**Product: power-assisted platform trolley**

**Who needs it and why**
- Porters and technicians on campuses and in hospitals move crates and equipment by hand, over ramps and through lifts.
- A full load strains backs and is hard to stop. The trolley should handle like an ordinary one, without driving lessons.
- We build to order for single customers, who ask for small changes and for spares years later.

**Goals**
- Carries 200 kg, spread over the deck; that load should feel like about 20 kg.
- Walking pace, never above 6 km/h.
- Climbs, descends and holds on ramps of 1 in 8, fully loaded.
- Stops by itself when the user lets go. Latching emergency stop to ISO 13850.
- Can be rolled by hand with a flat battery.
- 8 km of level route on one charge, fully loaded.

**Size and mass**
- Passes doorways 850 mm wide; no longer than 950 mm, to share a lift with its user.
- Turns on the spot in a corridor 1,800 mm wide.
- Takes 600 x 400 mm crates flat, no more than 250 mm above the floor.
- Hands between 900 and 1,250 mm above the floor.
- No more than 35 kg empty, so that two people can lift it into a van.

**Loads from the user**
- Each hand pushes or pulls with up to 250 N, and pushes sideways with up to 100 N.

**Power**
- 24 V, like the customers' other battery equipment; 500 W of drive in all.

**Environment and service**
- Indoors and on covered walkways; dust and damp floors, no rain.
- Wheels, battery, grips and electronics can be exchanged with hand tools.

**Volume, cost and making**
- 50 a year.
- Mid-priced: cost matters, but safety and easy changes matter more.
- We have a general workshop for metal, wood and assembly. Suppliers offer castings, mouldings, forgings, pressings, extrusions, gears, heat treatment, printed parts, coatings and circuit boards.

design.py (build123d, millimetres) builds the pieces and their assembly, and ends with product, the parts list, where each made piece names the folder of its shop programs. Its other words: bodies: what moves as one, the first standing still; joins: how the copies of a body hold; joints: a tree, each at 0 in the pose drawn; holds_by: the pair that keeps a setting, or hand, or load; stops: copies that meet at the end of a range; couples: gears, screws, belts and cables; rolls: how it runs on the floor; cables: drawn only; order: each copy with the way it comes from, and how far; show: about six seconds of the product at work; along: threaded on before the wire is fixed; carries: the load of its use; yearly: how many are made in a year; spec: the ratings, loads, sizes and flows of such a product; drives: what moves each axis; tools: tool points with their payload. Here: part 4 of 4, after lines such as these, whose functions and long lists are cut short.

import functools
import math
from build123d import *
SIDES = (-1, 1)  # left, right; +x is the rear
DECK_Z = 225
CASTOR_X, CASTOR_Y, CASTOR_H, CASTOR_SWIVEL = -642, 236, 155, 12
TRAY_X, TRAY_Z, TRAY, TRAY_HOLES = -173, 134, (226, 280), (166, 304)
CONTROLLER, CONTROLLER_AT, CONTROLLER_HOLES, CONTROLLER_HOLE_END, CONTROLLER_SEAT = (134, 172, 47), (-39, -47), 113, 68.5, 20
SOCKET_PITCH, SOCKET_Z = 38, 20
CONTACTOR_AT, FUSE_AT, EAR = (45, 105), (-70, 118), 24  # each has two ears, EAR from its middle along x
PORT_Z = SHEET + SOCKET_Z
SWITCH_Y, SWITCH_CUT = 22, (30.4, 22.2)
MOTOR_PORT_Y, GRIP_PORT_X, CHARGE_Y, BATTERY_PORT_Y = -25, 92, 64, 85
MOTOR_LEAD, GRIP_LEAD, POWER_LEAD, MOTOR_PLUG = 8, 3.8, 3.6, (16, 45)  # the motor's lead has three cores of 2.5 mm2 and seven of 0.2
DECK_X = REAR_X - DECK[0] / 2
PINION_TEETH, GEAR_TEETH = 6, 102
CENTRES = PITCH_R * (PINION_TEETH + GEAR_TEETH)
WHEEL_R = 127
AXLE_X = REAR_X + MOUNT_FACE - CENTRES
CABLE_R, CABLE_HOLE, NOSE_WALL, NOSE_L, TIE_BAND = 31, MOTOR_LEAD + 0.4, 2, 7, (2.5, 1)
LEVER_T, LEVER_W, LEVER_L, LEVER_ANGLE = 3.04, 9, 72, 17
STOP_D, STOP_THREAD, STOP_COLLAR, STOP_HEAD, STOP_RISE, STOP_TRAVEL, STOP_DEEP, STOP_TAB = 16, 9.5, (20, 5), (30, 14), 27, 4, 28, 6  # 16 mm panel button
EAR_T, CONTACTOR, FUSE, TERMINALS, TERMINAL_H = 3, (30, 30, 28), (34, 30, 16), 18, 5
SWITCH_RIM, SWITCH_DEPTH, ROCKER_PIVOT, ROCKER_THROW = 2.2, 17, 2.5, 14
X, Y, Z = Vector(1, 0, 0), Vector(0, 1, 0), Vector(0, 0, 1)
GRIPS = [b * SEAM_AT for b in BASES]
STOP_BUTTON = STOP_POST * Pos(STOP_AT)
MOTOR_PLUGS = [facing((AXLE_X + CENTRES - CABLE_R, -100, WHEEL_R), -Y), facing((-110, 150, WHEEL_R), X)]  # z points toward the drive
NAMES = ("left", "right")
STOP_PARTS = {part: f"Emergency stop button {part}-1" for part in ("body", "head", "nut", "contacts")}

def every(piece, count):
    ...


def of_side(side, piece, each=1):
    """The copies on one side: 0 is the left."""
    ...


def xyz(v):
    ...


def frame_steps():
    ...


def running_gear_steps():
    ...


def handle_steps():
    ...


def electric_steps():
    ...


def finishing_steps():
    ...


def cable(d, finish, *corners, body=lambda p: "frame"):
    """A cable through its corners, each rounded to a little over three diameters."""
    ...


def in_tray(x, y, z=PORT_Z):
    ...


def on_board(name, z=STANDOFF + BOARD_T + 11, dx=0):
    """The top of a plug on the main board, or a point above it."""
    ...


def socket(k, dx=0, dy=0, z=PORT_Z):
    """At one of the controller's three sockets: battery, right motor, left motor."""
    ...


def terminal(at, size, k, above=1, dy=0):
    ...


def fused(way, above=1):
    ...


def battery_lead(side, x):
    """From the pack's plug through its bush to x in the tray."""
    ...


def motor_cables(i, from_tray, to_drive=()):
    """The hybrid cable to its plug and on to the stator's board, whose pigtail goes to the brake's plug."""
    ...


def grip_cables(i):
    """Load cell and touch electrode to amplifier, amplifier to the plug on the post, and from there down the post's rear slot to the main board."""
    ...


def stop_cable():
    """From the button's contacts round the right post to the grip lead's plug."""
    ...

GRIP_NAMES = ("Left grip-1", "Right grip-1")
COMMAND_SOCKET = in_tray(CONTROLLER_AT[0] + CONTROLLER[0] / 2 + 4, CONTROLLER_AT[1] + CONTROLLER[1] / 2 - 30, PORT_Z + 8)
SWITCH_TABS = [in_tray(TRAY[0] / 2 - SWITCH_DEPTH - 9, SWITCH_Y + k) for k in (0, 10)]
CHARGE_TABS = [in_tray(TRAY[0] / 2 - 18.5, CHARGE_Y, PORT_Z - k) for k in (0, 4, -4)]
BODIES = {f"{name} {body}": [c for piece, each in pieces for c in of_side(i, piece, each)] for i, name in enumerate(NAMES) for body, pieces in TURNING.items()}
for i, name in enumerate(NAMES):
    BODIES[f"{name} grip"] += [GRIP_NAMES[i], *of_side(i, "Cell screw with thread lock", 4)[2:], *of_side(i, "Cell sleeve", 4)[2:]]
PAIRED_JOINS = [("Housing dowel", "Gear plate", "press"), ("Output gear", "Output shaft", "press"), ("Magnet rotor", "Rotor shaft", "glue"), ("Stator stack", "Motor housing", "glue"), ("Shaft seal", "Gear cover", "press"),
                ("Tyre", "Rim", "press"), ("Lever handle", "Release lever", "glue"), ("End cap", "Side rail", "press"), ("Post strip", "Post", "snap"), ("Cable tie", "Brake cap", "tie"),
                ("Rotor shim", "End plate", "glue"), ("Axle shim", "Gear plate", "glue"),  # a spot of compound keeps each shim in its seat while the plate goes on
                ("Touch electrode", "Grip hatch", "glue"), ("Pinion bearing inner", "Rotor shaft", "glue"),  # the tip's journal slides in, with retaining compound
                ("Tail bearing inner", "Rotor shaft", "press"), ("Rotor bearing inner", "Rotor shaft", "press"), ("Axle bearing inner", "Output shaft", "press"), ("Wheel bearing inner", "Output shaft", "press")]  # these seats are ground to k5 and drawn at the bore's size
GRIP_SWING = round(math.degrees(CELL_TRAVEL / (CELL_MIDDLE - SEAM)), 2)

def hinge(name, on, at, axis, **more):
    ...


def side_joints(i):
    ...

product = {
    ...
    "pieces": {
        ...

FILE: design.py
        **{name: {"bought": size, "finish": "zinc steel"} for name, size in {
            "Set screw": "ISO4026 M4x6", "Castor nut": "ISO7040 M12", "Standoff": "STANDOFF M3x8", "Controller nut": "CLINCH M5", "Ear nut": "CLINCH M4",
            "Frame screw": "ISO7380 M5x12", "Long screw": "ISO7380 M5x30", "Post screw with thread lock": "ISO7380 M5x50", "Wedge screw": "ISO7380 M5x16", "Controller screw": "ISO7380 M5x25", "Stay screw": "ISO7380 M5x16", "Bracket screw": "ISO7380 M5x8", "Tray screw": "ISO7380 M5x6",
            "Crossbar screw with thread lock": "ISO7380 M5x25", "Deck screw": "ISO10642 M5x20", "Cell screw with thread lock": "ISO7380 M4x12", "Ear screw": "ISO7380 M4x8", "Board screw": "ISO7380 M3x6", "Lever screw with thread lock": "ISO7380 M3x6", "Hatch screw": "TAPPING 2.2x13",
            "Drive screw with thread lock": "ISO4762 M6x16", "Tie screw with thread lock": "ISO4762 M4x65", "Case screw": "ISO4762 M4x16", "Brake screw with thread lock": "ISO4762 M3x35", "Cover screw with thread lock": "ISO4762 M3x40"}.items()},
    },
    "bodies": {"frame": ["Rear rail-1"], **BODIES, "switch": ["Switch rocker-1"], "stop button": [STOP_PARTS["head"]]},
    "joins": [*[[f"{a}-{n}", f"{b}-{n}", how] for a, b, how in PAIRED_JOINS for n in (1, 2)],
              *[[c, f"{host}-{i + 1}", how] for piece, each, host, how in (("Dowel", 2, "Gear plate", "press"), ("Side strip", 2, "Side rail", "snap"), ("Cable clip", 3, "Post", "snap")) for i in (0, 1) for c in of_side(i, piece, each)],
              *[[c, rail, "snap"] for i, rail in enumerate(("Front rail-1", "Rear rail-1")) for c in of_side(i, "End strip", 2)],
              *[[c, "Electronics tray-1", "press"] for c in every("Controller nut", 2) + every("Ear nut", 4) + every("Standoff", 4)],
              *[[c, "Electronics tray-1", "snap"] for c in ("Main switch-1", *every("Motor lead bush", 2), *every("Grip lead bush", 2), "Battery lead bush-1")],
              ["Deck mat-1", "Deck-1", "glue"], ["Battery pad-1", "Battery-1", "glue"], ["Tube plug-1", "Stop housing-1", "press"]],
    "joints": [*side_joints(0), *side_joints(1), hinge("switch", "frame", in_tray(TRAY[0] / 2 + ROCKER_PIVOT, SWITCH_Y), -Z, range=[0, ROCKER_THROW], holds_by=["Switch rocker-1", "Main switch-1"]),
               {"name": "stop button", "type": "slide", "on": "frame", "moves": "stop button", "at": xyz((STOP_BUTTON * Pos(0, 0, STOP_RISE)).position), "axis": xyz(-Z), "range": [0, STOP_TRAVEL], "holds_by": [STOP_PARTS["head"], STOP_PARTS["body"]]}],
    "stops": [*[{"joint": f"{name} lever", "at": at, "between": of_side(i, "Release lever") + of_side(i, "Brake cap")} for i, name in enumerate(NAMES) for at in (0, 2 * LEVER_ANGLE)],
              *[{"joint": f"{name} grip", "at": s * GRIP_SWING, "between": [GRIP_NAMES[i], *of_side(i, "Load cell")]} for i, name in enumerate(NAMES) for s in SIDES]],
    "couples": [{"follows": f"{name} rotor", "drive": f"{name} wheel", "ratio": -GEAR_TEETH / PINION_TEETH, "between": of_side(i, "Rotor shaft") + of_side(i, "Output gear")} for i, name in enumerate(NAMES)],
    # 17 times the motor's 1.9 N m at 18 A, and its 2.7 N m at 26 A, less 5% in the gears; the speed is unloaded, and the controller holds it under 6 km/h. The brake gives 51 N m.
    # The flanks see a nominal 1170 MPa at the rated torque, against 1500 for good; 1400 at the peak and 1530 under the brake come only in short spells.
    # The peak takes the full load up 15 degrees. Facing downhill the driven tyres grip to 11 degrees with that load.
    "drives": [{"joint": f"{name} wheel", "by": of_side(i, "Stator stack") + of_side(i, "Magnet rotor"), "rated": 30, "peak": 43, "speed": 780, "brake": True} for i, name in enumerate(NAMES)],
    "rolls": {"along": [-1, 0, 0], "wheels": [[f"{name} {joint}", of_side(i, piece)[0]] for i, name in enumerate(NAMES) for joint, piece in (("wheel", "Tyre"), ("castor wheel", "Castor wheel"))]},
    "tools": [{"on": "Deck mat-1", "at": [DECK_X, 0, DECK_Z], "payload_kg": 200}],
    "carries": [{"on": ["Deck mat-1"], "newtons": 2000}],
    # 24 V power rail: battery (15 Ah, 40 A) > 40 A fuse > contactor > controller, on leads of 4 mm2; its return goes straight to the battery.
    # Each channel of the controller draws 17 A at most and gives its motor up to 26 A, by one hybrid cable that also carries the three Hall sensors (5 V, 20 mA) and the brake coil (24 V, 0.35 A) with its release switch in series.
    # The controller reports wheel speeds, currents and faults by the command lead, so that the main board can hold the trolley on a slope and stop both wheels if one trips.
    # 24 V control rail, 0.3 A: 2 A fuse > main switch > main board > right grip lead > both contacts of the stop button > contactor's coil (0.1 A) > the board's transistor.
    # The stop button, the main switch and the board's watchdog each drop the contactor: the motors lose power and the brakes close.
    # Hold to run: a gate on the main board enables the controller only while a grip's touch electrode senses a hand; without it the controller slows to rest and closes the brakes.
    # 5 V rail, 0.5 A, from the main board's converter: the amplifiers of the 0.5 to 4.5 V command lines to the controller, and the 3.3 V regulator.
    # 3.3 V rail, 0.1 A: processor, watchdog, slope sensor, and by the grip leads the two amplifier boards with their load cells and touch sensors (6 mA each, 80 readings a second).
    # Charging, 4 A: socket > 5 A fuse > the battery's power leads and its protection board; the socket's break contact blocks the drive meanwhile.
    # The charger ends at 28.7 V, which leaves a tenth of the pack (36 Wh, a loaded descent of 60 m) for braking current, 25 A at most.
    "cables": [
        cable(POWER_LEAD, "red rubber", *battery_lead(1, -94), terminal(FUSE_AT, FUSE, -1)),
        cable(POWER_LEAD, "black rubber", *battery_lead(-1, CONTROLLER_AT[0] - SOCKET_PITCH - 5), socket(-1, -5)),
        cable(POWER_LEAD, "red rubber", fused("drives", 0), fused("drives", 14), terminal(CONTACTOR_AT, CONTACTOR, -1)),
        cable(POWER_LEAD, "red rubber", terminal(CONTACTOR_AT, CONTACTOR, 1), in_tray(54, 78, 36), socket(-1, 5, 31, 36), socket(-1, 5, z=PORT_Z + 2)),
        cable(2.2, "red rubber", fused("charge"), in_tray(-50, 112, 29), in_tray(20, 74, 29), in_tray(66, CHARGE_Y, 29), CHARGE_TABS[0] - X * 12, CHARGE_TABS[0]),
        cable(2.2, "black rubber", socket(-1, -4, z=14), socket(-1, -4, 21, 8), in_tray(66, CHARGE_Y + 4, 8), CHARGE_TABS[1] - X * 12, CHARGE_TABS[1]),
        cable(2, "red rubber", fused("control"), in_tray(-55, 95, 29), in_tray(20, 66, 29), in_tray(70, SWITCH_Y + 10, 28), SWITCH_TABS[1]),
        cable(2, "red rubber", SWITCH_TABS[0], in_tray(74, SWITCH_Y, 30), on_board("supply", 36, 1.25), on_board("supply", dx=1.25)),
        cable(2, "black rubber", socket(-1, z=15), socket(-1, 0, 13, 8), in_tray(38, 60, 8), in_tray(38, -20, 8), in_tray(38, -33, 34), on_board("supply", 34, -1.25), on_board("supply", dx=-1.25)),
        cable(3, "black rubber", on_board("coil"), on_board("coil", 42), in_tray(68, 66, 42), in_tray(CONTACTOR_AT[0] + 12, CONTACTOR_AT[1] - CONTACTOR[1] / 2, 16)),
        cable(3, "grey rubber", on_board("command"), on_board("command", 44), in_tray(52, -25, 44), COMMAND_SOCKET + X * 20, COMMAND_SOCKET),
        *motor_cables(0, (socket(1), socket(1, dy=26), in_tray(55, 73), in_tray(55, MOTOR_PORT_Y), in_tray(TRAY[0] / 2 + 28, MOTOR_PORT_Y), MOTOR_PLUGS[0].position + Y * 16)),
        *motor_cables(1, (socket(0), in_tray(CONTROLLER_AT[0], TRAY[1] / 2 + 43), MOTOR_PLUGS[1].position - X * 24), [(AXLE_X + CENTRES - CABLE_R, MOTOR_PLUGS[1].position.Y, WHEEL_R)]),
        cable(1.5, "white rubber", CHARGE_TABS[2], CHARGE_TABS[2] - X * 9, in_tray(92, 48, 38), on_board("charge", 38), on_board("charge")),
        *grip_cables(0), *grip_cables(1), stop_cable()],
    "order": [*frame_steps(), *running_gear_steps(), *handle_steps(), *electric_steps(), *finishing_steps()],
    "show": [{"move": {"switch": ROCKER_THROW}, "seconds": 0.3},
             {"move": {"left grip": -0.5, "right grip": -0.5}, "seconds": 0.4},
             {"move": {"roll": 800, "left castor": -CASTOR_SWIVEL, "right castor": -CASTOR_SWIVEL}, "seconds": 2.5},
             {"move": {"left grip": 0.5, "right grip": 0.5, "roll": 650, "left castor": 180 - CASTOR_SWIVEL, "right castor": 180 - CASTOR_SWIVEL}, "seconds": 1.2},
             {"move": {"roll": 0}, "seconds": 1.5},
             {"move": {"stop button": STOP_TRAVEL}, "seconds": 0.3},
             {"move": {"left grip": 0, "right grip": 0, "switch": 0, "left lever": 2 * LEVER_ANGLE, "right lever": 2 * LEVER_ANGLE}, "seconds": 0.8}],
    "spec": {"grams": 25000, "volts": 24, "watts": 500,
             "loads": [*[{"on": grip, "newtons": 250, "way": [s, 0, 0], "at": xyz((place * Pos(0, 0, 55)).position)} for grip, place, s in zip(GRIP_NAMES, GRIPS, SIDES)],
                       *[{"on": grip, "newtons": 100, "way": [0, 1, 0], "at": xyz((place * Pos(0, 0, 55)).position)} for grip, place in zip(GRIP_NAMES, GRIPS)],
                       {"joint": "left lever", "newtons": 150}, {"joint": "left wheel", "newton_metres": 69}]},  # a hand's push and pull, a sideways push on each grip, a hand on a lever, a new brake biting at the wheel
}
